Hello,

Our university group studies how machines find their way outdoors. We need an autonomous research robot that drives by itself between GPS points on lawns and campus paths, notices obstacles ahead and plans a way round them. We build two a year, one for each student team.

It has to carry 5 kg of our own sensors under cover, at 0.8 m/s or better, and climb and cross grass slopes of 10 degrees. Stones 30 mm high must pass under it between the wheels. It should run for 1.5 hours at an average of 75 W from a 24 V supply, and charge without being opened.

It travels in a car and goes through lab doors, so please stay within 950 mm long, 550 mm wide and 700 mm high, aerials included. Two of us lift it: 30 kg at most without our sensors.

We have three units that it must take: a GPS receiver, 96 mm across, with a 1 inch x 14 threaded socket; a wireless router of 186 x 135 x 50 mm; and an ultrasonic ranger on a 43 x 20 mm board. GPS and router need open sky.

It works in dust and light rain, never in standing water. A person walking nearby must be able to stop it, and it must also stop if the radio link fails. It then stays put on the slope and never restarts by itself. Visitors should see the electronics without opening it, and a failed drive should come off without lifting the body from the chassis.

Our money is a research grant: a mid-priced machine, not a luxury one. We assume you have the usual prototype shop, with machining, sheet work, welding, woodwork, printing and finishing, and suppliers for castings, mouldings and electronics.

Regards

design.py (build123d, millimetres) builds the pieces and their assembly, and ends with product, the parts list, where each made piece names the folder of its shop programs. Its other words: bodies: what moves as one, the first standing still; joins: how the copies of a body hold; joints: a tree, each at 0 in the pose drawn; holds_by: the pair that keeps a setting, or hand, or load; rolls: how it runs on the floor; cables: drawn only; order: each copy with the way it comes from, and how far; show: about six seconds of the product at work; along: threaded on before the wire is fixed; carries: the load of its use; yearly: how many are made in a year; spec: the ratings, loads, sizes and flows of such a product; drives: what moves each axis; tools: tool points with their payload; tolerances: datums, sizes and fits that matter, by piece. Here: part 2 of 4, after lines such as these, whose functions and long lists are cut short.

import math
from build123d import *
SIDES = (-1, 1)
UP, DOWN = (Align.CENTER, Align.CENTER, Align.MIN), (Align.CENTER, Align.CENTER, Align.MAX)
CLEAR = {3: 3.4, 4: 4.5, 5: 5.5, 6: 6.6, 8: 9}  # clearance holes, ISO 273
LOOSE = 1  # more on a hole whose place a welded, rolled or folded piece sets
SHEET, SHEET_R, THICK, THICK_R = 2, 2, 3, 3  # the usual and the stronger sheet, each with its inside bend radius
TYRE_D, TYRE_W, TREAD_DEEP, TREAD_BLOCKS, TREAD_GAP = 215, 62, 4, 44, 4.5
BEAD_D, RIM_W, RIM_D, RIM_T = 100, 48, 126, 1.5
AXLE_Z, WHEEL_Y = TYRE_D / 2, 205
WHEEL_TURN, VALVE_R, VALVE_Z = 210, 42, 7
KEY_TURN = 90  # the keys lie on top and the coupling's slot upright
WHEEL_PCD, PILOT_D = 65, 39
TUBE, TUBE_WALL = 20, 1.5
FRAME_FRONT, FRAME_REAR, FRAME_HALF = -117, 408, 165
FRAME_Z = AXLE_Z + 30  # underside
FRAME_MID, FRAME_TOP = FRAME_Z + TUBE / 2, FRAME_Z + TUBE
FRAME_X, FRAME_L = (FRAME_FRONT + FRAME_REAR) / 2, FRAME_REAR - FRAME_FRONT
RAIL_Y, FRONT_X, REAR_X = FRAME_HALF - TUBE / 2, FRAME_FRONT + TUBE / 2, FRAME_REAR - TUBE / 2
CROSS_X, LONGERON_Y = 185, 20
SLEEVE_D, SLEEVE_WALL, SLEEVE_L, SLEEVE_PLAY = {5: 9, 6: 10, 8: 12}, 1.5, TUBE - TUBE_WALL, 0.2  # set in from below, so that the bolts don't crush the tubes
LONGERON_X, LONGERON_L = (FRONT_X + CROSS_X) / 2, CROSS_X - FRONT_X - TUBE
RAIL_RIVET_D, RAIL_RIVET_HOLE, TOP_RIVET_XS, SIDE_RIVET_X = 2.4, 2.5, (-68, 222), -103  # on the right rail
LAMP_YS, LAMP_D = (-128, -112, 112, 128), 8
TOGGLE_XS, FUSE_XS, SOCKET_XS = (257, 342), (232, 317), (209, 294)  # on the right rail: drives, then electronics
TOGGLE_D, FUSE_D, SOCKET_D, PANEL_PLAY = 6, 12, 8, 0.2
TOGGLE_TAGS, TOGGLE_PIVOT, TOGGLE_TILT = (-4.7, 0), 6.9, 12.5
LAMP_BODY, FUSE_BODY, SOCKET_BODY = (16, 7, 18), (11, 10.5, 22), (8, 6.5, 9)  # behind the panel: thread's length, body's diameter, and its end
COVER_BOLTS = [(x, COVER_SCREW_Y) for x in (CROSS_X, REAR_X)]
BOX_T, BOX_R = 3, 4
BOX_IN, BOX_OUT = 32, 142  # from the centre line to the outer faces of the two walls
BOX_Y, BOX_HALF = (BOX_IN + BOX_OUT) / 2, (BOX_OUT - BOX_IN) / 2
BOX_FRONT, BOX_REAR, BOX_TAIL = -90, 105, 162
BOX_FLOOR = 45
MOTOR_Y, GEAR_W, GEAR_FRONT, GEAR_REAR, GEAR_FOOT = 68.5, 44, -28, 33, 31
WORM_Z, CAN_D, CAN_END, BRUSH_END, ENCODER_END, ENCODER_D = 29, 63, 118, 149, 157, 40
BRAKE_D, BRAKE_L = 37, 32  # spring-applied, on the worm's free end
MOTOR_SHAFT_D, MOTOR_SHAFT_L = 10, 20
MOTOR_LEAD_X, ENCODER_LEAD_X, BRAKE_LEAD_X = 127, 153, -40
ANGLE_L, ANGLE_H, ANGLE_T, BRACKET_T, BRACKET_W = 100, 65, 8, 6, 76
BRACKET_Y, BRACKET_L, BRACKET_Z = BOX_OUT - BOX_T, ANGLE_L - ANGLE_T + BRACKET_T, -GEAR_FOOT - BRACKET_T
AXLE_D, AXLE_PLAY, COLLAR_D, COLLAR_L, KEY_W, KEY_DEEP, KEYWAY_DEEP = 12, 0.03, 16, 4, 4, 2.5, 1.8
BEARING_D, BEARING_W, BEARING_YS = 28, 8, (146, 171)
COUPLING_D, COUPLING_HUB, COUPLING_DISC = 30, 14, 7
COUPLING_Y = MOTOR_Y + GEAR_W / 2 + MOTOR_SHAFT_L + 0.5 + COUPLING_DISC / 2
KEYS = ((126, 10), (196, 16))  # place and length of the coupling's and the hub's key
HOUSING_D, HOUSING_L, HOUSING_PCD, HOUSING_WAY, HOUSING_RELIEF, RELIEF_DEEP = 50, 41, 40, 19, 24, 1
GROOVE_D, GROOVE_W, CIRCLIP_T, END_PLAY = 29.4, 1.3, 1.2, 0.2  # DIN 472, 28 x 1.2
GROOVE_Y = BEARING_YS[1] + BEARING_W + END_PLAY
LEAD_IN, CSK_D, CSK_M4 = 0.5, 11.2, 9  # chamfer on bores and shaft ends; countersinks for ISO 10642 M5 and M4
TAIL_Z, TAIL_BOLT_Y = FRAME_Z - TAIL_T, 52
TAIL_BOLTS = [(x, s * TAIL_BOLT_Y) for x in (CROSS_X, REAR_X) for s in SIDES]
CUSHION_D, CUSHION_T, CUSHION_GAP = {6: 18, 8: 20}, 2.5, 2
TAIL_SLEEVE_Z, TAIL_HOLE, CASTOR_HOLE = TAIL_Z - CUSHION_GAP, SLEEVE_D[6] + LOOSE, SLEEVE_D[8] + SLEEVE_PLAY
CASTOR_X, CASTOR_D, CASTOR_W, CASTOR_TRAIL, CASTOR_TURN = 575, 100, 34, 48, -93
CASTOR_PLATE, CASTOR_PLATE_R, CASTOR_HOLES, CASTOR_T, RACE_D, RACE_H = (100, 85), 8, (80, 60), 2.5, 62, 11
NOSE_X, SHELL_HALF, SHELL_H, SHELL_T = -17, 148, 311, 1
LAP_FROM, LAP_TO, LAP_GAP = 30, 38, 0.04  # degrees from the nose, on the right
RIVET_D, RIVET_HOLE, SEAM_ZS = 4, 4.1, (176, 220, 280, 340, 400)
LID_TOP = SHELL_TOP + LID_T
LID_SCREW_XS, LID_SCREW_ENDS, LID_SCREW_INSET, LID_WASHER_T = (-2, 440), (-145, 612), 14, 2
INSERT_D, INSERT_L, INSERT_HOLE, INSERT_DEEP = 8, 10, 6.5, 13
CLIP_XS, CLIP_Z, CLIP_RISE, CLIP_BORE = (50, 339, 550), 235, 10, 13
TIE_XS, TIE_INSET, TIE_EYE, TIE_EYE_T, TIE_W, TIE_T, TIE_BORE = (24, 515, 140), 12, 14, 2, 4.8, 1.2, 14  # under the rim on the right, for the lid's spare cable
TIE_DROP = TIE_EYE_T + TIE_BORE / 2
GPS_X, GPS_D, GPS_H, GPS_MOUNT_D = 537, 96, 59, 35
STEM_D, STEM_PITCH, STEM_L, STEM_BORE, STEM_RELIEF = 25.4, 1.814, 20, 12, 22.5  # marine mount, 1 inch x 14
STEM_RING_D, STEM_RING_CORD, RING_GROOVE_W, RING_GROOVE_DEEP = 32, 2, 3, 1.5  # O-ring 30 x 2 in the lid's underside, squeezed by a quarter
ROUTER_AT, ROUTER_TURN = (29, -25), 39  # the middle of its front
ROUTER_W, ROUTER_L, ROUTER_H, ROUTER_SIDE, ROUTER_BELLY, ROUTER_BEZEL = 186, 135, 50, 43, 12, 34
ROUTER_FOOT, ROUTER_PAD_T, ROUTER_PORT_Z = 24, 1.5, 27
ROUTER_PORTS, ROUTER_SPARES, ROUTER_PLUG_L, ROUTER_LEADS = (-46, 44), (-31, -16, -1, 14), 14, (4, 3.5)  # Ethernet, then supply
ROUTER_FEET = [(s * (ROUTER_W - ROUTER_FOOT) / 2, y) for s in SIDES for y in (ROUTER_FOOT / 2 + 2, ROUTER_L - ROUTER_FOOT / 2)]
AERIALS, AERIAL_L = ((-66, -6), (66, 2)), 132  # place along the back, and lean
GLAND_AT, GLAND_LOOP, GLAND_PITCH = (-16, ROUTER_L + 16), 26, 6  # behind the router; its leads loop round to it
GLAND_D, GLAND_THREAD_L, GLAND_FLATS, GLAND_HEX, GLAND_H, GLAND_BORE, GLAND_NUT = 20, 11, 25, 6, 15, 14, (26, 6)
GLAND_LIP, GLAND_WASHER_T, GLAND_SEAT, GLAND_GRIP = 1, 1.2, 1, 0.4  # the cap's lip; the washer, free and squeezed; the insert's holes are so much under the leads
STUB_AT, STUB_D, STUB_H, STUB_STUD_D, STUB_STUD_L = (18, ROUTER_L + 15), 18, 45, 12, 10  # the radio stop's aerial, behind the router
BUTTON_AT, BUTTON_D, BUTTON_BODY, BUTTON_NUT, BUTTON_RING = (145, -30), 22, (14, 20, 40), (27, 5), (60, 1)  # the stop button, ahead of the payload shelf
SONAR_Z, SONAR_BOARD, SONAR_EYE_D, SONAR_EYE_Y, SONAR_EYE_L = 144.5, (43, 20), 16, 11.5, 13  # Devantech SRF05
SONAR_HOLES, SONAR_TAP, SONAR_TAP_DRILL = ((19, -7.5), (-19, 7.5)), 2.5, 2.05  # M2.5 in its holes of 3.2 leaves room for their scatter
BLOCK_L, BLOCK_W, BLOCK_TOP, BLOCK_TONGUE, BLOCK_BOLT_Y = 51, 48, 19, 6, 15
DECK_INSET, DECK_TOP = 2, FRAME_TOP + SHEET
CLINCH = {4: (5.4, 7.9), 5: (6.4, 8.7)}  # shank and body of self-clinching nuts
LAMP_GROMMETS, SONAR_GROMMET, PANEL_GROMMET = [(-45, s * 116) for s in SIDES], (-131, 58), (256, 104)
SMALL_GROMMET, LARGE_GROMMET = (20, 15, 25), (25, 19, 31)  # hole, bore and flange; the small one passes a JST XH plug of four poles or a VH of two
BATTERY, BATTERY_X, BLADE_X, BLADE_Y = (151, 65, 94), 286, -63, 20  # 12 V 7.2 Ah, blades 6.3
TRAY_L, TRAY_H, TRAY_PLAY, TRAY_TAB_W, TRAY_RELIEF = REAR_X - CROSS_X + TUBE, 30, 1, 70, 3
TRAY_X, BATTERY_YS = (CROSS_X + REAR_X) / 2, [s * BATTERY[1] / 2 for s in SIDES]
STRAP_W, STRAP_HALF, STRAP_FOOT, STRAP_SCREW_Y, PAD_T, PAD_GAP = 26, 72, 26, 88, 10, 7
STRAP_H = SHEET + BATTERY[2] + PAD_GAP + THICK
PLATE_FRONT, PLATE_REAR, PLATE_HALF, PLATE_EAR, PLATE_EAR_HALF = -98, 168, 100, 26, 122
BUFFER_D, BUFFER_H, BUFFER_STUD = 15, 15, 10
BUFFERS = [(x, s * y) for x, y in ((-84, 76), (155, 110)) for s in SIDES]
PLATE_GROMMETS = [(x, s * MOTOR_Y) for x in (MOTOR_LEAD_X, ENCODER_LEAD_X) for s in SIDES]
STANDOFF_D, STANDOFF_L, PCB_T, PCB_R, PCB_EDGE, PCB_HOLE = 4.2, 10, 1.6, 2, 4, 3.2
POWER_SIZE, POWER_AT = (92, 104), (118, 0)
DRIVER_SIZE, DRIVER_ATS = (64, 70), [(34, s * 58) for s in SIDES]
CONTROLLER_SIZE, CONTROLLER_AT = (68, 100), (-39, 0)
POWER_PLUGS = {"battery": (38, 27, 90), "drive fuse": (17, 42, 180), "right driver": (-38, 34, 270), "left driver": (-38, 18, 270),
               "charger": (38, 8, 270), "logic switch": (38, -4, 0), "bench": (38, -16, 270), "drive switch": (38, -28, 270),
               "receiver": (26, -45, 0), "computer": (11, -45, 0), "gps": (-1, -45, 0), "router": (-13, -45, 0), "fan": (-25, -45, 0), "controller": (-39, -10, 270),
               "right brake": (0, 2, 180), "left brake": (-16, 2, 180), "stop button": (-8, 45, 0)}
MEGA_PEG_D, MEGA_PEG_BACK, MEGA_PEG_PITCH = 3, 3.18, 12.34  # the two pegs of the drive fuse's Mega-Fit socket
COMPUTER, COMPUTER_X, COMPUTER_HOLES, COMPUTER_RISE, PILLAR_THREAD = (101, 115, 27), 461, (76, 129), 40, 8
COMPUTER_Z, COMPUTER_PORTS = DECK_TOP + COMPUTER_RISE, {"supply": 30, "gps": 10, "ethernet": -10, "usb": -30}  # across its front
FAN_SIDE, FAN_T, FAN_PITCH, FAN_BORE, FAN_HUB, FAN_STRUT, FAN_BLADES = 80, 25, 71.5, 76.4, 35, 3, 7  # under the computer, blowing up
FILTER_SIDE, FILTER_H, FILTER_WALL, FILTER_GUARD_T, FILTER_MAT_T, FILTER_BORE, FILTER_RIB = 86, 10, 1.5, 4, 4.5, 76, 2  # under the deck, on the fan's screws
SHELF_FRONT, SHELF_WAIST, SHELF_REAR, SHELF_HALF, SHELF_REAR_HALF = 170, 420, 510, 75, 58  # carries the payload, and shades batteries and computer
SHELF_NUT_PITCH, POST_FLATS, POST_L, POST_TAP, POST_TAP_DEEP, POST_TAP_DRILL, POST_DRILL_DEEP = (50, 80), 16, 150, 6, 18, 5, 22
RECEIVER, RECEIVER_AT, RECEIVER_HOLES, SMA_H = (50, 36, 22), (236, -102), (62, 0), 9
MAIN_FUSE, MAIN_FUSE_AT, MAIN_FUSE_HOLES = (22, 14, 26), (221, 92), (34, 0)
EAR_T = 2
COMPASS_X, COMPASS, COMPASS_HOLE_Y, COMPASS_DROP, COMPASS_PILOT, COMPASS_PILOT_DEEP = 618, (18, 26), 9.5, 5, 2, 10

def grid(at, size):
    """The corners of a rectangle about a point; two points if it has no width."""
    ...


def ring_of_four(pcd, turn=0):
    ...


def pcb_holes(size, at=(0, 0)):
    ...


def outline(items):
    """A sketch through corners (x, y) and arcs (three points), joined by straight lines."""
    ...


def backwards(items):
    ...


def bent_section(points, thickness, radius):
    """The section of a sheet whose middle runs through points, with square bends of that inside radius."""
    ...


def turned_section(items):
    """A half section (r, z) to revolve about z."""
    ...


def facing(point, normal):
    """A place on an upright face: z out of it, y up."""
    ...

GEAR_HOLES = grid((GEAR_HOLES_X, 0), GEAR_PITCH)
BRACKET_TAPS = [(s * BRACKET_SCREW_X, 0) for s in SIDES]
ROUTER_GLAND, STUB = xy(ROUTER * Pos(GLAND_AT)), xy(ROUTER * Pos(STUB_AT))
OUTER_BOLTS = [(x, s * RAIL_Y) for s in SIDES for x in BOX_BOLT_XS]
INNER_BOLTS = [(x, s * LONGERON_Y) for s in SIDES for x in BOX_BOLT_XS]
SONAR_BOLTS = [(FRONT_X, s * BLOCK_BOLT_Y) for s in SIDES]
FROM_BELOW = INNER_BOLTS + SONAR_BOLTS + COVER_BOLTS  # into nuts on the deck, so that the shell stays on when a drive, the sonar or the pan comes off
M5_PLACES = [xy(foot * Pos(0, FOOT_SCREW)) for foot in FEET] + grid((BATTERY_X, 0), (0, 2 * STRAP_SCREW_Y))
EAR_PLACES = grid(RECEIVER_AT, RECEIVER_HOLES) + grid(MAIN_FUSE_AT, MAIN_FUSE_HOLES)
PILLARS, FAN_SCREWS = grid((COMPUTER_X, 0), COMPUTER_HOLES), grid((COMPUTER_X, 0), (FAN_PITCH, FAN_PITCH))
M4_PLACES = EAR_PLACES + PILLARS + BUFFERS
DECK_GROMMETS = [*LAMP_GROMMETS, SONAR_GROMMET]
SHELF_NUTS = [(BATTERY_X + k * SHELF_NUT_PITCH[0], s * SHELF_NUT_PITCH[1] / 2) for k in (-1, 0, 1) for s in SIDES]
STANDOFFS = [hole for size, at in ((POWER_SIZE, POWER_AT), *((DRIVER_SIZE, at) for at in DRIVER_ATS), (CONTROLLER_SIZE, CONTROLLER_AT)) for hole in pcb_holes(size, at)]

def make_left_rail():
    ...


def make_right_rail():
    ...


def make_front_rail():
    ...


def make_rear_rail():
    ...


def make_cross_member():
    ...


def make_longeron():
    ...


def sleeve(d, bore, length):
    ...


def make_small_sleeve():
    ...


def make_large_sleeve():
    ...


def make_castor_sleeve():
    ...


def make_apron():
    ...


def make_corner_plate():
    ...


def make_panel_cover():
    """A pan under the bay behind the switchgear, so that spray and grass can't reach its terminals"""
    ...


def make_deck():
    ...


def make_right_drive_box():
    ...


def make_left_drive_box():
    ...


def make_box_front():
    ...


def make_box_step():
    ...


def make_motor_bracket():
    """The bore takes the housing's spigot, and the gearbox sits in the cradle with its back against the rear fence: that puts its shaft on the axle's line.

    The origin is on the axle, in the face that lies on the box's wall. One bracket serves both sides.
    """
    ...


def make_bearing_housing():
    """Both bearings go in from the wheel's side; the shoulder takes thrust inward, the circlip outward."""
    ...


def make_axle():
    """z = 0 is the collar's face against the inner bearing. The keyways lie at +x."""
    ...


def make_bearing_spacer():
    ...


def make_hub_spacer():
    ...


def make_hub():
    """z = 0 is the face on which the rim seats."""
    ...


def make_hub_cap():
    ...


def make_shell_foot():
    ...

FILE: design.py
# Batteries and electronics

def make_battery_tray():
    """A channel that bridges cross member and rear rail, with a tab turned up at each end of the batteries."""
    wall, stop, centre = BATTERY[1] + TRAY_PLAY + SHEET / 2, BATTERY[0] / 2 + TRAY_PLAY + SHEET / 2, BATTERY_X - TRAY_X
    root = stop - SHEET / 2 - SHEET_R - SHEET
    with BuildPart() as tray:
        extrude(Plane.YZ * bent_section([(-wall, TRAY_H), (-wall, SHEET / 2), (wall, SHEET / 2), (wall, TRAY_H)], SHEET, SHEET_R), TRAY_L / 2, both=True)
        fillet(tray.edges().filter_by(Axis.Y).group_by(Axis.Z)[-1], 4)
        with BuildSketch():
            with Locations(*[(centre + end * (root + TRAY_L / 2), 0) for end in SIDES]):
                RectangleRounded(TRAY_L, TRAY_TAB_W + 2 * TRAY_RELIEF, 1)
        extrude(amount=SHEET, mode=Mode.SUBTRACT)
        tabs = [(centre - stop, TRAY_H - 6), (centre - stop, SHEET / 2), (centre + stop, SHEET / 2), (centre + stop, TRAY_H - 6)]
        extrude(Plane.XZ * bent_section(tabs, SHEET, SHEET_R), TRAY_TAB_W / 2, both=True)
        with Locations(*[(x - TRAY_X, y) for x, y in TAIL_BOLTS]):
            Hole(CLEAR[6] / 2)
    return tray.part


def make_battery_strap():
    half = [(STRAP_HALF + STRAP_FOOT, THICK / 2), (STRAP_HALF, THICK / 2), (STRAP_HALF, STRAP_H - THICK / 2)]
    with BuildPart() as strap:
        extrude(Plane.YZ * bent_section([(-y, z) for y, z in half] + half[::-1], THICK, THICK_R), STRAP_W / 2, both=True)
        ends = strap.edges().filter_by(Axis.Z).group_by(Axis.Y)
        fillet(ends[0] + ends[-1], 3)
        with Locations(*[(0, s * STRAP_SCREW_Y) for s in SIDES]):
            Hole((CLEAR[5] + LOOSE) / 2)
    return strap.part


def make_battery_pad():
    with BuildPart() as pad:
        with BuildSketch():
            RectangleRounded(STRAP_W - 2, 2 * BATTERY[1] - 6, 2)
        extrude(amount=PAD_T)
    return pad.part


def make_shelf_post():
    """Is the nut of a tail bolt, so that the payload stands on the frame's tubes."""
    with BuildPart() as post:
        with BuildSketch():
            RegularPolygon(POST_FLATS / 2, 6, major_radius=False)
        extrude(amount=POST_L)
        with Locations(Pos(0, 0, POST_L), Rot(180, 0, 0)):
            Hole(POST_TAP / 2, POST_TAP_DEEP)
            Hole(POST_TAP_DRILL / 2, POST_DRILL_DEEP)
    return post.part


def make_payload_shelf():
    """Six M5 nuts take the payload. It comes out through the lid's opening, and the batteries after it."""
    half = [(SHELF_FRONT, SHELF_HALF), (SHELF_WAIST, SHELF_HALF), (SHELF_REAR, SHELF_REAR_HALF)]
    with BuildPart() as shelf:
        extrude(outline([(x, -y) for x, y in half] + half[::-1]), THICK, dir=(0, 0, 1))
        fillet(shelf.edges().filter_by(Axis.Z), 8)
        for places, d in ((TAIL_BOLTS, CLEAR[6] + LOOSE), (SHELF_NUTS, CLINCH[5][0])):
            with Locations(*places):
                Hole(d / 2)
    return shelf.part


def make_electronics_plate():
    ear = PLATE_REAR - PLATE_EAR
    half = [(PLATE_FRONT, PLATE_HALF), (ear, PLATE_HALF), (ear, PLATE_EAR_HALF), (PLATE_REAR, PLATE_EAR_HALF)]
    with BuildPart() as plate:
        extrude(outline([(x, -y) for x, y in half] + half[::-1]), SHEET, dir=(0, 0, 1))
        fillet(plate.edges().filter_by(Axis.Z), 5)
        for places, d in ((BUFFERS, CLEAR[4]), (STANDOFFS, STANDOFF_D), (PLATE_GROMMETS, SMALL_GROMMET[0])):
            with Locations(*places):
                Hole(d / 2)
    return plate.part


def bare_board(size):
    with BuildPart() as board:
        with BuildSketch():
            RectangleRounded(*size, PCB_R)
            with Locations(*pcb_holes(size)):
                Circle(PCB_HOLE / 2, mode=Mode.SUBTRACT)
        extrude(amount=PCB_T)
    return board.part


def make_power_board():
    blank, (x, y, _) = bare_board(POWER_SIZE), POWER_PLUGS["drive fuse"]
    with BuildPart() as board:
        add(blank)
        with Locations(*grid((x - MEGA_PEG_BACK, y), (0, MEGA_PEG_PITCH))):
            Hole(MEGA_PEG_D / 2)
    return board.part


def make_driver_board():
    return bare_board(DRIVER_SIZE)


def make_controller_board():
    return bare_board(CONTROLLER_SIZE)


# Bought units

def make_tyre():
    r, bead, w, seat = TYRE_D / 2, BEAD_D / 2, TYRE_W / 2, RIM_W / 2
    half = [((r - 7, 0), (r - 10, 15), (r - 20, w - 5)), ((r - 20, w - 5), (bead + 20, w - 7), (bead + 8, 14)), (bead, 14), (bead, seat - 2), (bead + 2, seat), (bead + 11, seat),
            ((bead + 15, seat + 2.5), (r - 24, w), (r - 13, w - 1.5)), ((r - 11.5, w - 1.5), (r - 3.5, w - 8), (r - 0.3, 10)), (r - TREAD_DEEP, 9.5), (r - TREAD_DEEP, 7.5), (r, 7)]
    other = [tuple((x, -z) for x, z in item) if isinstance(item[0], tuple) else (item[0], -item[1]) for item in half]
    with BuildPart() as tyre:
        revolve(turned_section(half + backwards(other)), Axis.Z)
        pitch, first = 360 / TREAD_BLOCKS, 270 - WHEEL_TURN
        grooves = [Rot(0, 0, first + (k + 0.5) * pitch) * Pos(r, 0, 0) * Rot(25, 0, 0) for k in range(TREAD_BLOCKS)]
        with Locations(*grooves):
            Box(2 * TREAD_DEEP - 0.6, TREAD_GAP - 1, 17.5, mode=Mode.SUBTRACT)
        with Locations(*[Rot(0, 0, first + k * pitch) * Pos(r - 2.5, 0, s * 21.5) * Rot(0, -s * 22, 0) * Rot(s * 12, 0, 0) for k in range(TREAD_BLOCKS) for s in SIDES]):
            Box(2 * TREAD_DEEP + 1, TREAD_GAP, 26, mode=Mode.SUBTRACT)
    return tyre.part


def make_inner_tube():
    middle, section = (TYRE_D + BEAD_D) / 4 - 2, 23
    with BuildPart() as tube:
        Torus(middle, section)
        with Locations(Pos(VALVE_R, 0, VALVE_Z) * Rot(0, 90, 0)):
            Cylinder(3, middle - VALVE_R - 10, align=UP)
        with Locations((VALVE_R, 0, VALVE_Z - 3.5)):
            Cylinder(3.5, 20, align=UP)
        with Locations((VALVE_R, 0, VALVE_Z + 12)):
            Cylinder(4.5, 12, align=UP)
        with Locations(Rot(0, 0, 90)):
            Torus(middle, section - 1, mode=Mode.SUBTRACT)
    return tube.part


def rim_half(valve):
    bead, seat, t, lip = BEAD_D / 2, RIM_W / 2, RIM_T, RIM_D / 2
    with BuildPart() as rim:
        revolve(turned_section([
            (PILOT_D / 2 + 0.1, 0), ((bead - 5, 0), (bead - 1.5, 1.5), (bead, 5)), ((bead, seat - 2), (bead + 0.6, seat - 0.6), (bead + 2, seat)),
            ((lip - 4, seat), (lip - 1.2, seat + 1.2), (lip, seat + 4)), ((lip - t, seat + 4), (lip - 2.2, seat + 2.2), (lip - 4, seat + t)),
            ((bead + 2, seat + t), (bead - 0.5, seat + 0.5), (bead - t, seat - 2)), ((bead - t, 5), (bead - 2.5, 2.5), (bead - 5, t)), (PILOT_D / 2 + 0.1, t)]), Axis.Z)
        with Locations(*ring_of_four(WHEEL_PCD)):
            Hole(CLEAR[8] / 2)
        if valve:
            with Locations((VALVE_R + 3, 0)):
                Box(17, 10, VALVE_Z + 4, align=UP, mode=Mode.SUBTRACT)
    return rim.part


def make_inner_rim():
    return rim_half(False)


def make_outer_rim():
    return rim_half(True)


def make_castor_plate():
    with BuildPart() as plate:
        with BuildSketch():
            RectangleRounded(*CASTOR_PLATE, CASTOR_PLATE_R)
            with Locations(*grid((0, 0), CASTOR_HOLES)):
                Circle(CLEAR[8] / 2, mode=Mode.SUBTRACT)
        extrude(amount=-CASTOR_T)
        Cylinder(RACE_D / 2 - 2, RACE_H - 2, align=DOWN)
        Cylinder(7, RACE_H + CASTOR_T + 0.2, align=DOWN)  # king pin, headed under the fork
        with Locations((0, 0, -RACE_H - CASTOR_T - 0.2)):
            Cylinder(14, 2, align=DOWN)
    return plate.part


def make_castor_fork():
    """The wheel trails at +x."""
    axle_z, leg = CASTOR_D / 2 - TAIL_Z, CASTOR_W / 2 + 5
    half = [(leg, axle_z - 14), (leg, axle_z + 14), (RACE_D / 2 - CASTOR_T, axle_z + 32), (RACE_D / 2 - CASTOR_T, -RACE_H - CASTOR_T)]
    half += [(RACE_D / 2, -RACE_H), (RACE_D / 2, axle_z + 31), (leg + CASTOR_T, axle_z + 13), (leg + CASTOR_T, axle_z - 14)]
    with BuildPart() as fork:
        for s in SIDES:
            extrude(Plane.YZ * outline([(s * y, z) for y, z in half]), CASTOR_D, both=True)
        side = [(-24, -RACE_H), (28, -RACE_H), ((CASTOR_TRAIL + 13, axle_z + 2), (CASTOR_TRAIL + 5, axle_z - 12), (CASTOR_TRAIL - 10, axle_z - 8)), (-24, -RACE_H - 14)]
        extrude(Plane.XZ * outline(side), RACE_D, both=True, mode=Mode.INTERSECT)
        with Locations((2, 0, -RACE_H)):
            Box(52, RACE_D, CASTOR_T, align=DOWN)
        with Locations((0, 0, -RACE_H - CASTOR_T)):
            Cylinder(RACE_D / 2 + 1, CASTOR_T + 1.9, align=UP)
        Hole(7.1)
        with BuildSketch(Plane.XZ):  # axle bolt M8 with its head and nut
            with Locations((CASTOR_TRAIL, axle_z)):
                RegularPolygon(6.5, 6, major_radius=False)
        extrude(amount=leg + CASTOR_T + 5, both=True)
        with Locations(Pos(CASTOR_TRAIL, 0, axle_z) * Rot(90, 0, 0)):
            Cylinder(9, 2 * leg, mode=Mode.SUBTRACT)
            Cylinder(6, 2 * leg)
    return fork.part


def make_castor_wheel():
    with BuildPart() as wheel:
        Cylinder(CASTOR_D / 2, CASTOR_W)
        fillet(wheel.edges().filter_by(GeomType.CIRCLE), 5)
        with Locations(*[(0, 0, s * CASTOR_W / 2) for s in SIDES]):
            Cylinder(CASTOR_D / 2 - 14, 16, mode=Mode.SUBTRACT)
        Cylinder(13, CASTOR_W + 9.6)
        Hole(6.05)
    return wheel.part


def make_gearbox():
    """The output shaft is the y axis; the motor lies at +x."""
    with BuildPart() as box:
        with Locations((GEAR_FRONT, 0, -GEAR_FOOT)):
            Box(GEAR_REAR - GEAR_FRONT, GEAR_W - 6, GEAR_FOOT + WORM_Z, align=(Align.MIN, Align.CENTER, Align.MIN))
            Box(GEAR_REAR - GEAR_FRONT, 30, GEAR_FOOT + WORM_Z + 12, align=(Align.MIN, Align.CENTER, Align.MIN))
        chamfer(box.edges().filter_by(Axis.X).group_by(Axis.Z)[-1], 3)
        with BuildSketch(Plane.XZ) as cover:
            Rectangle(54, 54)
            chamfer(cover.vertices(), 9)
        extrude(amount=GEAR_W / 2, both=True)
        with Locations(*[Pos(x, s * GEAR_W / 2, z) * Rot(90, 0, 0) for x, z in ring_of_four(52) for s in SIDES]):
            Cylinder(3.5, 3, mode=Mode.SUBTRACT)  # cover screws
        with Locations(Rot(90, 0, 0)):
            Hole(MOTOR_SHAFT_D / 2 + 0.05)
        with Locations(*[(x, y, -GEAR_FOOT) for x, y in GEAR_HOLES]):
            Cylinder(2.5, 6, align=UP, mode=Mode.SUBTRACT)
    return box.part


def make_motor():
    with BuildPart() as motor:
        with BuildSketch(Plane.YZ.offset(GEAR_REAR)):
            with Locations((0, WORM_Z)):
                Circle(CAN_D / 2)
        extrude(amount=CAN_END - GEAR_REAR)
        with Locations(Pos(CAN_END, 0, WORM_Z) * Rot(0, 90, 0)):
            Cylinder(CAN_D / 2 - 2.5, BRUSH_END - CAN_END, align=UP)
        with Locations((MOTOR_LEAD_X + 2, 0, WORM_Z)):
            Box(20, CAN_D - 2, 36)  # brush covers
        with Locations((MOTOR_LEAD_X, 0, WORM_Z)):
            Cylinder(5.5, CAN_D / 2 + 1, align=UP)
    return motor.part


def make_encoder():
    with BuildPart() as encoder:
        with Locations(Pos(BRUSH_END, 0, WORM_Z) * Rot(0, 90, 0)):
            Cylinder(ENCODER_D / 2, ENCODER_END - BRUSH_END, align=UP)
        with Locations((ENCODER_LEAD_X, 0, WORM_Z)):
            Cylinder(3, ENCODER_D / 2 + 3, align=UP)  # its lead is moulded on
    return encoder.part


def make_brake():
    with BuildPart() as brake:
        with Locations(Pos(GEAR_FRONT, 0, WORM_Z) * Rot(0, -90, 0)):
            Cylinder(BRAKE_D / 2, BRAKE_L, align=UP)
        chamfer(brake.edges().group_by(Axis.X)[0], 1.5)
    return brake.part


def make_motor_shaft():
    """z = 0 is the middle of the gearbox. A Woodruff key 3 x 3.7 stands at +x."""
    tip = GEAR_W / 2 + MOTOR_SHAFT_L
    with BuildPart() as shaft:
        with Locations((0, 0, -GEAR_W / 2)):
            Cylinder(MOTOR_SHAFT_D / 2, tip + GEAR_W / 2, align=UP)
        chamfer(shaft.edges().group_by(Axis.Z)[-1], LEAD_IN)
        with Locations((MOTOR_SHAFT_D / 2, 0, tip - 11)):
            Box(2.4, 3, 9.6)
    return shaft.part


def coupling_hub(bore, key_w, key_top, tongue):
    """A clamping hub of the Oldham coupling. z = 0 is its face against the disc."""
    with BuildPart() as hub:
        Cylinder(COUPLING_D / 2, COUPLING_HUB, align=UP)
        Box(COUPLING_D - 2, 7, 3, rotation=(0, 0, tongue), align=DOWN)
        with Locations((0, 0, COUPLING_HUB)):
            CounterSinkHole(bore / 2, bore / 2 + LEAD_IN, COUPLING_HUB, counter_sink_angle=90)
        Box(key_top, key_w, COUPLING_HUB, align=(Align.MIN, Align.CENTER, Align.MIN), mode=Mode.SUBTRACT)
        with Locations((0, 0, 3)):
            Box(COUPLING_D, 1, COUPLING_HUB, align=(Align.MAX, Align.CENTER, Align.MIN), mode=Mode.SUBTRACT)  # slit
        with Locations(Pos(-10.5, 5, 8.5) * Rot(-90, 0, 0)):
            Cylinder(3.7, 10, align=UP, mode=Mode.SUBTRACT)
            Cylinder(3.4, 4, align=UP)  # clamp screw M4
            Cylinder(2, 10, align=DOWN)
    return hub.part


def make_coupling_motor_hub():
    return coupling_hub(MOTOR_SHAFT_D, 3, MOTOR_SHAFT_D / 2 + 1.4, 0)


def make_coupling_axle_hub():
    return coupling_hub(AXLE_D, KEY_W, AXLE_D / 2 + KEYWAY_DEEP, 90)


def make_coupling_disc():
    with BuildPart() as disc:
        Cylinder(COUPLING_D / 2, COUPLING_DISC)
        for s, turn in ((-1, 0), (1, 90)):
            with Locations((0, 0, s * COUPLING_DISC / 2)):
                Box(COUPLING_D, 7, 6, rotation=(0, 0, turn), mode=Mode.SUBTRACT)
    return disc.part


def router_section():
    w = ROUTER_W / 2
    return Plane.XZ * outline([(-w, ROUTER_BELLY), (w, ROUTER_BELLY), ((w, ROUTER_SIDE), (0, ROUTER_H), (-w, ROUTER_SIDE))])


def router_body(start, end, feet):
    with BuildPart() as body:
        extrude(Pos(0, start) * router_section(), end - start, dir=(0, 1, 0))
        fillet(body.edges().filter_by(Axis.Y).group_by(Axis.Z)[-1], 4)
        with BuildSketch():
            with Locations(*feet):
                RectangleRounded(ROUTER_FOOT, ROUTER_FOOT, 4)
        extrude(amount=ROUTER_BELLY)
        with BuildSketch(Plane.XY.offset(ROUTER_SIDE - 1.5)):
            with Locations(*[(x * 0.95, y) for x, y in feet]):
                Ellipse(10, 7)  # hollows for stacking
        extrude(amount=ROUTER_H, mode=Mode.SUBTRACT)
    return body.part


ROUTER_WINDOW, ROUTER_WINDOW_AT = (112, 20), (-17, 25)


def make_router_front():
    blank = router_body(0, ROUTER_BEZEL, ROUTER_FEET[::2])
    with BuildPart() as front:
        add(blank)
        with BuildSketch(Plane.XZ):
            with Locations(ROUTER_WINDOW_AT):
                RectangleRounded(*ROUTER_WINDOW, 2)
            with Locations(*[(s * (ROUTER_W / 2 - 2), ROUTER_H / 2) for s in SIDES]):
                Rectangle(12, ROUTER_H)
        extrude(amount=-2, mode=Mode.SUBTRACT)
        with BuildSketch(Plane.XY.offset(ROUTER_SIDE - 5)):
            with Locations((0, 0)):
                Rectangle(ROUTER_W, 8)  # the step along its brow
        extrude(amount=ROUTER_H, mode=Mode.SUBTRACT)
    return front.part


def make_router_window():
    with BuildPart() as window:
        with BuildSketch(Plane.XZ.offset(-2)):
            with Locations(ROUTER_WINDOW_AT):
                RectangleRounded(*ROUTER_WINDOW, 2)
                with Locations((-8, 2)), GridLocations(9, 0, 8, 1):
                    Rectangle(4, 2, mode=Mode.SUBTRACT)  # status lights
        extrude(amount=1.5)
    return window.part


def make_router_case():
    blank = router_body(ROUTER_BEZEL, ROUTER_L, ROUTER_FEET[1::2])
    with BuildPart() as case:
        add(blank)
        with BuildSketch(Plane.XY.offset(ROUTER_H - 5)):
            with Locations((0, (ROUTER_BEZEL + ROUTER_L) / 2 - 6)), GridLocations(8, 9, 11, 7):
                Rectangle(3, 4)  # vents
        extrude(amount=ROUTER_H, mode=Mode.SUBTRACT)
        with Locations(*[(x, ROUTER_L, ROUTER_PORT_Z) for x in ROUTER_SPARES]):
            Box(12, 16, 9, mode=Mode.SUBTRACT)  # spare RJ45 sockets
        with BuildSketch(Plane.XZ.offset(-ROUTER_L)):  # plugs in their sockets
            with Locations((ROUTER_PORTS[0], ROUTER_PORT_Z)):
                Rectangle(12, 9)
            with Locations((ROUTER_PORTS[1], ROUTER_PORT_Z)):
                Circle(4.5)
        extrude(amount=-ROUTER_PLUG_L)
    return case.part


def make_router_aerial():
    """z = 0 is the axis of its socket, which lies along y."""
    with BuildPart() as aerial:
        with Locations(Rot(-90, 0, 0)):
            Cylinder(6.5, 16, align=UP)
        with Locations((0, 10)):
            Cylinder(5, 35, align=UP)
            Cone(4.5, 3, AERIAL_L, align=UP)
        fillet(aerial.edges().group_by(Axis.Z)[-1], 2)
    return aerial.part


def make_gps_dome():
    r, base = GPS_D / 2, GPS_H - 23
    with BuildPart() as dome:
        revolve(turned_section([(0, base), ((r, base), (r - 4, base + 12), (r - 15, base + 20)), ((r - 15, base + 20), (r / 3, GPS_H - 0.7), (0, GPS_H))]), Axis.Z)
    return dome.part


def make_gps_base():
    r, mount, top = GPS_D / 2, GPS_MOUNT_D / 2, GPS_H - 23
    with BuildPart() as base:
        revolve(turned_section([
            (STEM_D / 2, 0), (mount, 0), ((mount, 7), (mount + 4, 14), (mount + 13, 19)), (r - 3, 21), (r - 1, 23), (r, top - 1), (r - 0.6, top - 0.5), (r - 0.6, top),
            (0, top), (0, STEM_L), (STEM_D / 2, STEM_L)]), Axis.Z)
    return base.part


def make_sonar_board():
    with BuildPart() as board:
        with BuildSketch():
            Rectangle(*SONAR_BOARD)
            with Locations(*[(-y, z) for y, z in SONAR_HOLES]):
                Circle(PCB_HOLE / 2, mode=Mode.SUBTRACT)
        extrude(amount=PCB_T)
        Box(13, 5, 3, align=DOWN)  # its plug
        with BuildSketch():
            with Locations((0, SONAR_BOARD[1] / 2 - 3)):
                SlotOverall(10, 4)  # crystal
        extrude(amount=PCB_T + 3.5)
    return board.part


def make_sonar_transducer():
    with BuildPart() as can:
        Cylinder(SONAR_EYE_D / 2, SONAR_EYE_L, align=UP)
        with Locations((0, 0, SONAR_EYE_L)):
            Cylinder(SONAR_EYE_D / 2 - 1.2, 2, mode=Mode.SUBTRACT)
    return can.part


def make_compass():
    with BuildPart() as compass:
        Box(*COMPASS, PCB_T, align=DOWN)
        Box(6, 10, PCB_T + 5, align=DOWN)  # its plug
        with Locations(*grid((0, 0), (0, 2 * COMPASS_HOLE_Y))):
            Hole(PCB_HOLE / 2)
    return compass.part


def make_battery():
    with BuildPart() as battery:
        Box(*BATTERY, align=UP)
        chamfer(battery.edges(), 1.5)
        with Locations(*[(BLADE_X, s * BLADE_Y, BATTERY[2]) for s in SIDES]):
            Box(6.3, 0.8, 7, align=UP)
    return battery.part


def eared_case(size, holes):
    """A case on a flange with screw holes."""
    with BuildPart() as case:
        with BuildSketch():
            RectangleRounded(max(size[0], holes[0] + 12), max(size[1], holes[1] + 12), 3)
            with Locations(*grid((0, 0), holes)):
                Circle(CLEAR[4] / 2, mode=Mode.SUBTRACT)
        extrude(amount=EAR_T)
        with BuildSketch():
            RectangleRounded(size[0], size[1], 2)
        extrude(amount=size[2])
    return case.part


def make_computer():
    blank = eared_case(COMPUTER, COMPUTER_HOLES)
    with BuildPart() as computer:
        add(blank)
        with Locations((0, 0, COMPUTER[2])), GridLocations(0, 8, 1, 13):
            Box(COMPUTER[0], 4, 6, mode=Mode.SUBTRACT)  # cooling ribs
        with Locations(*[(-COMPUTER[0] / 2, y, COMPUTER[2] / 2) for y in COMPUTER_PORTS.values()]):
            Box(16, 14, 9)  # plugs in their sockets
    return computer.part


def make_fan_frame():
    """z = 0 is its inlet; the struts lie across its outlet."""
    with BuildPart() as frame:
        with BuildSketch():
            RectangleRounded(FAN_SIDE, FAN_SIDE, 3.5)
            Circle(FAN_BORE / 2, mode=Mode.SUBTRACT)
            with Locations(*grid((0, 0), (FAN_PITCH, FAN_PITCH))):
                Circle(CLEAR[4] / 2, mode=Mode.SUBTRACT)
        extrude(amount=FAN_T)
        with BuildSketch(Plane.XY.offset(FAN_T)):
            Circle(FAN_HUB / 2)
            for turn in (0, 90):
                Rectangle(FAN_SIDE, 4, rotation=turn)
        extrude(amount=-FAN_STRUT)
    return frame.part


def make_fan_rotor():
    high, tip = FAN_T - FAN_STRUT - 2, FAN_BORE / 2 - 1
    with BuildPart() as rotor:
        with Locations((0, 0, FAN_T - FAN_STRUT - 0.2 - high / 2)):
            with PolarLocations((FAN_HUB / 2 + tip) / 2 - 2, FAN_BLADES):
                Box(tip - FAN_HUB / 2 + 4, 22, 1.2, rotation=(45, 0, 0))
            Cylinder(tip, high, mode=Mode.INTERSECT)
            Cylinder(FAN_HUB / 2, high)
    return rotor.part


def filter_grille():
    """The openings of the filter's guard and cover."""
    with BuildSketch() as grille:
        Circle(FILTER_BORE / 2)
        for turn in (0, 60, 120):
            Rectangle(FILTER_SIDE, FILTER_RIB, rotation=turn, mode=Mode.SUBTRACT)
        Circle(FAN_HUB / 4, mode=Mode.SUBTRACT)
    return grille.sketch


def make_filter_guard():
    """z = 0 lies on the deck's underside, as for the mat and the cover."""
    side = FILTER_SIDE - 2 * FILTER_WALL
    with BuildPart() as guard:
        Box(side, side, FILTER_GUARD_T, align=UP)
        extrude(filter_grille(), FILTER_GUARD_T, dir=(0, 0, 1), mode=Mode.SUBTRACT)
        with Locations(*[(x, y, FILTER_GUARD_T) for x, y in grid((0, 0), (FAN_PITCH, FAN_PITCH))]):
            CounterSinkHole(CLEAR[4] / 2, CSK_M4 / 2, counter_sink_angle=90)
    return guard.part


def make_filter_mat():
    side = FILTER_SIDE - 2 * FILTER_WALL
    with BuildPart() as mat:
        with Locations((0, 0, FILTER_GUARD_T)):
            Box(side, side, FILTER_MAT_T, align=UP)
    return mat.part


def make_filter_cover():
    """Clips over the guard; it drops off with the mat and slides out sideways over the tail board, with no tool."""
    side = FILTER_SIDE - 2 * FILTER_WALL
    with BuildPart() as cover:
        with BuildSketch():
            RectangleRounded(FILTER_SIDE, FILTER_SIDE, FILTER_WALL)
        extrude(amount=FILTER_H)
        Box(side, side, FILTER_GUARD_T + FILTER_MAT_T, align=UP, mode=Mode.SUBTRACT)
        extrude(filter_grille(), FILTER_H, dir=(0, 0, 1), mode=Mode.SUBTRACT)
    return cover.part


def make_pillar():
    with BuildPart() as pillar:
        with BuildSketch():
            RegularPolygon(3.5, 6, major_radius=False)
        extrude(amount=COMPUTER_RISE)
        Cylinder(2, PILLAR_THREAD, align=DOWN)
        with Locations((0, 0, COMPUTER_RISE)):
            Hole(2, PILLAR_THREAD)
    return pillar.part


def make_stop_receiver():
    blank = eared_case(RECEIVER, RECEIVER_HOLES)
    with BuildPart() as receiver:
        add(blank)
        with Locations((RECEIVER[0] / 2 - 8, 0)):
            Cylinder(3.2, RECEIVER[2] + SMA_H, align=UP)  # SMA socket
    return receiver.part


def make_stop_aerial():
    """z = 0 is its base, which has its own seal."""
    with BuildPart() as aerial:
        revolve(turned_section([(0, -STUB_STUD_L), (STUB_STUD_D / 2, -STUB_STUD_L), (STUB_STUD_D / 2, 0), (STUB_D / 2, 0), (STUB_D / 2, 6), (6, 12), (5, STUB_H), (0, STUB_H)]), Axis.Z)
        fillet(aerial.edges().group_by(Axis.Z)[-1], 3)
    return aerial.part


def make_main_fuse():
    return eared_case(MAIN_FUSE, MAIN_FUSE_HOLES)


def panel_barrel(d, body, head):
    """A threaded barrel for one wall of a rail, with two terminals. head: its half section in front of the wall."""
    threaded, body_d, end = body
    with BuildPart() as barrel:
        revolve(turned_section([(0, -end), (body_d / 2, -end), (body_d / 2, -threaded), (d / 2, -threaded), (d / 2, 0), *head]), Axis.Z)
        with Locations(*[(s * d / 4, 0, -end) for s in SIDES]):
            Box(0.6, 2.5, 4, align=DOWN)
    return barrel.part


def make_lamp_bezel():
    return panel_barrel(LAMP_D, LAMP_BODY, [(5, 0), (5, 1.5), (4, 3), (0, 3)])


def make_lamp_lens():
    with BuildPart() as lens:
        Cylinder(3.5, 5, align=UP)
        fillet(lens.edges().group_by(Axis.Z)[-1], 3)
    return lens.part


def make_fuse_holder():
    return panel_barrel(FUSE_D, FUSE_BODY, [(7.5, 0), (7.5, 3), (6.5, 3), (6.5, 12), (5.5, 13), (0, 13)])


def make_dc_socket():
    return panel_barrel(SOCKET_D, SOCKET_BODY, [(5, 0), (5, 2), (2.85, 2), (2.85, -7), (1, -7), (1, 0), (0, 0)])


def make_stop_button():
    """A mushroom that latches when it is pressed."""
    return panel_barrel(BUTTON_D, BUTTON_BODY, [(15, 0), (15, 6), (11, 9), (11, 16), (20, 18), ((20, 24), (12, 28), (0, 30))])


def make_toggle_switch():
    """z = 0 is the case's top, behind the panel."""
    with BuildPart() as switch:
        Box(12.7, 6.9, 9.7, align=DOWN)
        Cylinder(TOGGLE_D / 2, 9, align=UP)
        with Locations(*[(x, 0, -9.7) for x in TOGGLE_TAGS]):
            Box(0.8, 2, 4.2, align=DOWN)
        with Locations((0, 0, TOGGLE_PIVOT - 2.4)):
            Cylinder(2.2, 9, align=UP, mode=Mode.SUBTRACT)
    return switch.part


def make_toggle_lever():
    with BuildPart() as lever:
        revolve(turned_section([((0, -2.15), (2.15, 0), (1, 1.9)), ((1.5, 11.1), (1.06, 12.16), (0, 12.6))]), Axis.Z)
    return lever.part


def make_buffer():
    with BuildPart() as buffer:
        Cylinder(BUFFER_D / 2, BUFFER_H, align=UP)
        with Locations((0, 0, BUFFER_H / 2)):
            Cylinder(2, BUFFER_H + 2 * BUFFER_STUD)
    return buffer.part


def make_grommet(size, panel):
    """Its lower lip is tapered, to be pushed through."""
    hole, bore, flange = (d / 2 for d in size)
    with BuildPart() as grommet:
        revolve(turned_section([
            (bore, 2), ((flange - 1, 2), (flange, 1), (flange - 1, 0)), (hole, 0),
            (hole, -panel), (flange - 0.7, -panel), (flange - 0.7, -panel - 0.5), (hole - 0.5, -panel - 2), (bore, -panel - 2)]), Axis.Z)
    return grommet.part


def make_lid_gland():
    """Its halves close round both leads after their plugs have passed the lid; its cap squeezes the insert. z = 0 is the lid's top."""
    with BuildPart() as gland:
        with BuildSketch(Plane.XY.offset(GLAND_SEAT)):
            RegularPolygon(GLAND_FLATS / 2, 6, major_radius=False)
        extrude(amount=GLAND_HEX - GLAND_SEAT)
        with Locations((0, 0, GLAND_HEX)):
            Cylinder(GLAND_FLATS / 2 - 1, GLAND_H - GLAND_HEX, align=UP)
        fillet(gland.edges().group_by(Axis.Z)[-1], 3)
        with Locations((0, 0, GLAND_SEAT)):
            Cylinder(GLAND_D / 2, GLAND_SEAT + GLAND_THREAD_L, align=DOWN)
        Hole(GLAND_BORE / 2 - GLAND_LIP)
        with Locations((0, 0, GLAND_HEX)):
            Cylinder(GLAND_BORE / 2, GLAND_H - GLAND_LIP - GLAND_HEX, align=UP, mode=Mode.SUBTRACT)
    return gland.part

def make_gland_insert():
    """As squeezed: it grips and seals each lead over its whole height, and lies flush with the cap."""
    with BuildPart() as insert:
        with Locations((0, 0, GLAND_HEX)):
            Cylinder(GLAND_BORE / 2, GLAND_H - GLAND_LIP - GLAND_HEX, align=UP)
            Cylinder(GLAND_BORE / 2 - GLAND_LIP, GLAND_H - GLAND_HEX, align=UP)
        for side, d in zip(SIDES, ROUTER_LEADS):
            with Locations((side * GLAND_PITCH / 2, 0, GLAND_H)):
                Hole((d - GLAND_GRIP) / 2)
    return insert.part


def make_coil_tie():
    """z = 0 is the back of its eye; the coil passes along x."""
    with BuildPart() as tie:
        with BuildSketch():
            SlotCenterPoint((TIE_EYE / 2, 0), (TIE_EYE, 0), 9)
            with Locations((TIE_EYE, 0)):
                Circle(CLEAR[4] / 2, mode=Mode.SUBTRACT)
        extrude(amount=TIE_EYE_T)
        with BuildSketch(Plane.YZ):
            with Locations((0, TIE_DROP)):
                Circle(TIE_BORE / 2 + TIE_T)
                with Locations((-TIE_BORE / 2, 0)):
                    Rectangle(5, 7, align=(Align.MAX, Align.CENTER))  # its catch
                Circle(TIE_BORE / 2, mode=Mode.SUBTRACT)
        extrude(amount=TIE_W / 2, both=True)
    return tie.part


def make_cable_clip():
    """Its loop opens for the cables"""
    with BuildPart() as clip:
        Box(20, 20, 2, align=UP)
        with BuildSketch(Plane.YZ):
            with Locations((0, CLIP_RISE)):
                Circle(CLIP_RISE - 1.5)
                Circle(CLIP_BORE / 2, mode=Mode.SUBTRACT)
        extrude(amount=3, both=True)
    return clip.part


def make_router_pad():
    with BuildPart() as pad:
        Cylinder(9, ROUTER_PAD_T, align=DOWN)
    return pad.part


# Standard parts

def make_screw(d, length, head):
    """head: "cap" ISO 4762, "button" ISO 7380, "pan" ISO 7045 and tapping screws, "hex" ISO 4017, "flat" ISO 10642."""
    across, high = {"cap": {2.5: (4.5, 2.5), 4: (7, 4), 5: (8.5, 5)}, "button": {4: (7.6, 2.2), 5: (9.5, 2.75), 6: (10.5, 3.3)}, "pan": {2.9: (5.5, 2.4), 3: (5.6, 2.4), 3.5: (6.6, 2.9)},
                    "hex": {6: (10, 4), 8: (13, 5.3)}, "flat": {4: (CSK_M4, 0), 5: (CSK_D, 0)}}[head][d]
    with BuildPart() as screw:
        Cylinder(d / 2, length, align=DOWN)
        chamfer(screw.edges().group_by(Axis.Z)[0], d / 8)
        if head == "hex":
            with BuildSketch():
                RegularPolygon(across / 2, 6, major_radius=False)
            extrude(amount=high)
            return screw.part
        if head == "flat":
            Cone(d / 2, across / 2, (across - d) / 2, align=DOWN)
        else:
            Cylinder(across / 2, high, align=UP)
            fillet(screw.edges().group_by(Axis.Z)[-1], high * (0.1 if head == "cap" else 0.7))
        with BuildSketch(Plane.XY.offset(high)):
            if head == "pan":
                Rectangle(0.8 * d, 0.2 * d)
                Rectangle(0.2 * d, 0.8 * d)
            else:
                RegularPolygon(d * (0.4 if head == "cap" else 0.3), 6, major_radius=False)
        extrude(amount=-0.4 * d, mode=Mode.SUBTRACT)
    return screw.part


def make_nut(d, flats, high, collar=0):
    with BuildPart() as nut:
        with BuildSketch():
            RegularPolygon(flats / 2, 6, major_radius=False)
        extrude(amount=high)
        if collar:
            Cylinder(0.47 * flats, high + collar, align=UP)
        Hole(d / 2)
    return nut.part


def make_slotted_nut():
    with BuildPart() as nut:
        Cylinder(8, 3, align=UP)
        Hole(FUSE_D / 2)
        with Locations(*[(s * 8, 0) for s in SIDES]):
            Box(2.4, 2, 3, align=UP, mode=Mode.SUBTRACT)
    return nut.part


def make_o_ring():
    with BuildPart() as ring:
        Torus(STEM_RING_D / 2, STEM_RING_CORD / 2)
    return ring.part


def make_clinch_nut(d):
    with BuildPart() as nut:
        Cylinder(CLINCH[d][1] / 2, 2, align=UP)
        Cylinder(CLINCH[d][0] / 2, 0.9, align=DOWN)
        Hole(d / 2)
    return nut.part


def make_rivet(grip, d=RIVET_D):
    """As set, with the mandrel's stump in it."""
    r = d / 2
    head = [((0.55 * r, 0.85 * r), (1.35 * r, 0.7 * r), (2.1 * r, 0.3 * r)), (2.1 * r, 0), (r, 0)]
    bulb = [(r, -grip), (1.4 * r, -grip - 0.3 * r), (1.4 * r, -grip - r), (r, -grip - d), (0, -grip - d)]
    with BuildPart() as rivet:
        revolve(turned_section([*head, *bulb, (0, 0.5 * r), (0.55 * r, 0.5 * r)]), Axis.Z)
    return rivet.part


def make_key(length):
    with BuildPart() as key:
        with BuildSketch(Plane.YZ):
            SlotOverall(length, KEY_W, rotation=90)
        extrude(amount=KEY_W)
    return key.part


def make_circlip():
    with BuildPart() as clip:
        with BuildSketch():
            Circle(GROOVE_D / 2)
            with Locations((0, -0.6)):
                Circle(GROOVE_D / 2 - 2.3, mode=Mode.SUBTRACT)
            with Locations(*[(s * 4.6, 3.3 - GROOVE_D / 2) for s in SIDES]):
                Circle(2.2)
                Circle(1, mode=Mode.SUBTRACT)
            with Locations((0, -GROOVE_D / 2)):
                Rectangle(5.4, 12, mode=Mode.SUBTRACT)
        extrude(amount=CIRCLIP_T)
    return clip.part


# Places

def on_axle(side, y, turn=KEY_TURN):
    """On the drive axle, y from the centre line, with z pointing outward."""
    return Pos(0, side * y, AXLE_Z) * Rot(-90 * side, 0, 0) * Rot(0, 0, turn * -side)


def on_wheel(side, y):
    return on_axle(side, y) * Rot(0, 0, WHEEL_TURN - KEY_TURN)


def on_rail(x, depth=0):
    return facing((x, FRAME_HALF - depth, FRAME_MID), (0, 1, 0))


def on_front(y, depth=0):
    return facing((FRAME_FRONT + depth, y, FRAME_MID), (-1, 0, 0))


OVER = Rot(180, 0, 0)
CASTOR = Pos(CASTOR_X, 0, TAIL_Z) * Rot(0, 0, CASTOR_TURN)
CASTOR_AXLE = CASTOR * Pos(CASTOR_TRAIL, 0, CASTOR_D / 2 - TAIL_Z) * Rot(90, 0, 0)
FILTER = Pos(COMPUTER_X, 0, FRAME_TOP) * OVER
LID_GLAND = Pos(*ROUTER_GLAND, LID_TOP) * Rot(0, 0, ROUTER_TURN)
SONAR = facing((FRAME_FRONT - BLOCK_L, 0, SONAR_Z), (-1, 0, 0))
GEAR_SCREWS = [Pos(x, s * MOTOR_Y + y, AXLE_Z - GEAR_FOOT - BRACKET_T) * OVER for s in SIDES for x, y in GEAR_HOLES]
BOX_NUTS, BOX_SCREWS = ([Pos(x, y, FRAME_Z - BOX_T) * OVER for x, y in bolts] for bolts in (OUTER_BOLTS, INNER_BOLTS))
BLOCK_SCREWS = [Pos(x, y, FRAME_Z - BLOCK_TONGUE) * OVER for x, y in SONAR_BOLTS]
HOUSING_SCREWS = [on_axle(s, BOX_OUT + HOUSING_L, 0) * Pos(hole) for s in SIDES for hole in ring_of_four(HOUSING_PCD)]
BRACKET_SCREWS = [on_axle(s, BOX_OUT, 0) * Pos(hole) for s in SIDES for hole in BRACKET_TAPS]
COVER_SCREWS = [Pos(x, y, FRAME_Z - SHEET) * OVER for x, y in COVER_BOLTS]
EAR_SCREWS = [Pos(x, y, z + EAR_T) for places, z in ((EAR_PLACES, DECK_TOP), (PILLARS, COMPUTER_Z)) for x, y in places]
RAIL_RIVETS = [*(Pos(x, RAIL_Y, FRAME_TOP) for x in TOP_RIVET_XS), on_rail(SIDE_RIVET_X)]
LEVERS = [on_rail(x, TUBE_WALL - TOGGLE_PIVOT) for x in TOGGLE_XS]

if __name__ == "__main__":
    longeron, apron, box_front, box_step, bracket = make_longeron(), make_apron(), make_box_front(), make_box_step(), make_motor_bracket()
    corner_plate, small_sleeve, large_sleeve, castor_sleeve = make_corner_plate(), make_small_sleeve(), make_large_sleeve(), make_castor_sleeve()
    tail_cushion, castor_cushion = (sleeve(CUSHION_D[bolt], SLEEVE_D[bolt] + SLEEVE_PLAY, CUSHION_T) for bolt in (6, 8))
    coil_tie = make_coil_tie()
    housing, axle, bearing_spacer, hub_spacer, hub, hub_cap = make_bearing_housing(), make_axle(), make_bearing_spacer(), make_hub_spacer(), make_hub(), make_hub_cap()
    gearbox, motor, encoder, brake, motor_shaft = make_gearbox(), make_motor(), make_encoder(), make_brake(), make_motor_shaft()
    motor_hub, coupling_disc, axle_hub = make_coupling_motor_hub(), make_coupling_disc(), make_coupling_axle_hub()
    tyre, inner_tube, inner_rim, outer_rim = make_tyre(), make_inner_tube(), make_inner_rim(), make_outer_rim()
    foot, driver, battery, buffer, aerial, clip = make_shell_foot(), make_driver_board(), make_battery(), make_buffer(), make_router_aerial(), make_cable_clip()
    bezel, lens, toggle, fuse_holder, socket, transducer = make_lamp_bezel(), make_lamp_lens(), make_toggle_switch(), make_fuse_holder(), make_dc_socket(), make_sonar_transducer()
    inner_ring, outer_ring, circlip = sleeve(17.1, AXLE_D, BEARING_W), sleeve(BEARING_D, 17.2, BEARING_W), make_circlip()
    short_key, long_key, router_pad, small_grommet = make_key(KEYS[0][1]), make_key(KEYS[1][1]), make_router_pad(), make_grommet(SMALL_GROMMET, SHEET)
    seam_rivet, foot_rivet, clinch_m4, clinch_m5 = make_rivet(2 * SHELL_T + LAP_GAP), make_rivet(SHELL_T + THICK), make_clinch_nut(4), make_clinch_nut(5)
    rail_rivet, post, pillar, sealing_washer = make_rivet(TUBE_WALL, RAIL_RIVET_D), make_shelf_post(), make_pillar(), sleeve(12, 4.3, LID_WASHER_T)
    washer_m4, washer_m5, washer_m8 = sleeve(9, 4.3, 0.8), sleeve(10, 5.3, 1), sleeve(16, 8.4, 1.6)
    wave_washer, large_m5, large_m6 = sleeve(9, 4.3, 0.5), sleeve(15, 5.3, 1), sleeve(18, 6.4, 1.6)
    nut_m4, nut_m5, nut_m8 = make_nut(4, 7, 3.2, 1.8), make_nut(5, 8, 4.7, 1.5), make_nut(8, 13, 6.8, 2.4)
    toggle_nut, panel_nut, fuse_nut, lever = make_nut(TOGGLE_D, 8, 2), make_nut(LAMP_D, 10, 2), make_slotted_nut(), make_toggle_lever()
    standoff, insert, compass_spacer = sleeve(STANDOFF_D, 3, STANDOFF_L), sleeve(INSERT_D, 4, INSERT_L), sleeve(6, PCB_HOLE, COMPASS_DROP)
    box_bolt, tail_bolt, deck_screw = make_screw(5, 35, "button"), make_screw(6, 55, "hex"), make_screw(5, 10, "button")
    box_screw, block_screw = make_screw(5, 30, "cap"), make_screw(5, 35, "cap")
    bracket_screw, shelf_screw, fan_screw = make_screw(4, 10, "cap"), make_screw(6, 16, "button"), make_screw(4, 40, "flat")
    gear_screw, housing_screw, axle_screw = make_screw(5, 12, "cap"), make_screw(4, 55, "cap"), make_screw(5, 16, "flat")
    wheel_bolt, castor_bolt, unit_screw, lid_screw = make_screw(8, 20, "hex"), make_screw(8, 55, "hex"), make_screw(4, 8, "button"), make_screw(4, 16, "button")
    board_screw, rim_screw, compass_screw, sonar_screw = make_screw(3, 8, "pan"), make_screw(3.5, 13, "pan"), make_screw(2.9, 16, "pan"), make_screw(SONAR_TAP, 8, "cap")

    assembly = Compound(children=[
        Pos(FRAME_X, -RAIL_Y, FRAME_MID) * make_left_rail(),  # Left rail-1
        Pos(FRAME_X, RAIL_Y, FRAME_MID) * make_right_rail(),  # Right rail-1
        Pos(FRONT_X, 0, FRAME_MID) * Rot(0, 0, 90) * make_front_rail(),  # Front rail-1
        Pos(REAR_X, 0, FRAME_MID) * Rot(0, 0, -90) * make_rear_rail(),  # Rear rail-1
        Pos(CROSS_X, 0, FRAME_MID) * Rot(0, 0, 90) * make_cross_member(),  # Cross member-1
        *[Pos(LONGERON_X, s * LONGERON_Y, FRAME_MID) * longeron for s in SIDES],  # Longeron
        *[Pos(CROSS_X + TUBE / 2, s * (FRAME_HALF - TUBE), FRAME_TOP - SHEET / 2) * Rot(90 - 90 * s, 0, 0) * apron for s in SIDES],  # Apron
        *[Pos(FRONT_X + TUBE / 2, s * (FRAME_HALF - TUBE), FRAME_TOP - SHEET / 2) * Rot(90 - 90 * s, 0, 0) * corner_plate for s in SIDES],  # Corner plate
        *[Pos(x, y, FRAME_Z) * small_sleeve for x, y in OUTER_BOLTS + FROM_BELOW],  # Small sleeve
        *[Pos(x, y, TAIL_SLEEVE_Z) * large_sleeve for x, y in TAIL_BOLTS],  # Large sleeve
        Pos(0, 0, FRAME_TOP) * make_deck(),  # Deck-1
        *[Pos(x, y, FRAME_TOP) * OVER * clinch_m5 for x, y in M5_PLACES],  # Deck nut M5
        *[Pos(x, y, DECK_TOP) * clinch_m5 for x, y in FROM_BELOW],  # Deck nut M5
        *[Pos(x, y, FRAME_TOP) * OVER * clinch_m4 for x, y in M4_PLACES],  # Deck nut M4
        *[Pos(x, y, DECK_TOP) * small_grommet for x, y in DECK_GROMMETS],  # Deck grommet
        Pos(*PANEL_GROMMET, DECK_TOP) * make_grommet(LARGE_GROMMET, SHEET),  # Panel grommet-1

        *[on_front(y) * bezel for y in LAMP_YS],  # Lamp
        *[on_front(y, -3) * lens for y in LAMP_YS],  # Lamp lens
        *[on_front(y, TUBE_WALL) * OVER * panel_nut for y in LAMP_YS],  # Lamp nut
        *[on_rail(x, TUBE_WALL) * toggle for x in TOGGLE_XS],  # Toggle switch
        *[place * Rot(0, -TOGGLE_TILT, 0) * lever for place in LEVERS],  # Toggle lever
        *[on_rail(x) * toggle_nut for x in TOGGLE_XS],  # Toggle nut
        on_rail(FUSE_XS[0]) * fuse_holder,  # Drive fuse holder-1
        on_rail(FUSE_XS[1]) * fuse_holder,  # Electronics fuse holder-1
        *[on_rail(x, TUBE_WALL) * OVER * fuse_nut for x in FUSE_XS],  # Fuse holder nut
        *[on_rail(x) * socket for x in SOCKET_XS],  # DC socket
        *[on_rail(x, TUBE_WALL) * OVER * panel_nut for x in SOCKET_XS],  # Socket nut
        *[place * rail_rivet for place in RAIL_RIVETS],  # Rail rivet
        Pos(TRAY_X, 0, FRAME_Z) * make_panel_cover(),  # Panel cover-1
        *[place * Pos(0, 0, 1) * box_screw for place in COVER_SCREWS],  # Cover screw, thread lock

        Pos(0, -BOX_Y, AXLE_Z) * make_left_drive_box(),  # Left drive box-1
        Pos(0, BOX_Y, AXLE_Z) * make_right_drive_box(),  # Right drive box-1
        *[Pos(BOX_FRONT, s * BOX_Y, BOX_FLOOR + BOX_T) * box_front for s in SIDES],  # Box front
        *[Pos(BOX_REAR, s * BOX_Y, BOX_FLOOR + BOX_T) * box_step for s in SIDES],  # Box step
        *[Pos(0, s * BRACKET_Y, AXLE_Z) * Rot(0, 0, 90 + 90 * s) * bracket for s in SIDES],  # Motor bracket
        *[place * washer_m4 for place in BRACKET_SCREWS],  # Bracket washer
        *[place * Pos(0, 0, 0.8) * bracket_screw for place in BRACKET_SCREWS],  # Bracket screw, thread lock
        *[Pos(0, s * MOTOR_Y, AXLE_Z) * gearbox for s in SIDES],  # Worm gearbox
        *[Pos(0, s * MOTOR_Y, AXLE_Z) * motor for s in SIDES],  # Drive motor
        *[Pos(0, s * MOTOR_Y, AXLE_Z) * encoder for s in SIDES],  # Motor encoder
        *[Pos(0, s * MOTOR_Y, AXLE_Z) * brake for s in SIDES],  # Motor brake
        *[on_axle(s, MOTOR_Y) * motor_shaft for s in SIDES],  # Gearmotor shaft
        *[place * washer_m5 for place in GEAR_SCREWS],  # Gearbox washer
        *[place * Pos(0, 0, 1) * gear_screw for place in GEAR_SCREWS],  # Gearbox screw, thread lock
        *[on_axle(s, COUPLING_Y - COUPLING_DISC / 2) * OVER * motor_hub for s in SIDES],  # Coupling motor hub
        *[on_axle(s, COUPLING_Y) * coupling_disc for s in SIDES],  # Coupling disc
        *[on_axle(s, COUPLING_Y + COUPLING_DISC / 2) * axle_hub for s in SIDES],  # Coupling axle hub
        *[on_axle(s, BOX_OUT, 0) * housing for s in SIDES],  # Bearing housing
        *[place * washer_m4 for place in HOUSING_SCREWS],  # Housing washer
        *[place * Pos(0, 0, 0.8) * housing_screw for place in HOUSING_SCREWS],  # Housing screw, thread lock
        *[on_axle(s, BEARING_YS[0]) * axle for s in SIDES],  # Axle
        *[on_axle(s, y) * inner_ring for s in SIDES for y in BEARING_YS],  # Bearing inner ring
        *[on_axle(s, y) * outer_ring for s in SIDES for y in BEARING_YS],  # Bearing outer ring
        *[on_axle(s, BEARING_YS[0] + BEARING_W) * bearing_spacer for s in SIDES],  # Bearing spacer
        *[on_axle(s, GROOVE_Y + GROOVE_W - CIRCLIP_T, 0) * circlip for s in SIDES],  # Circlip
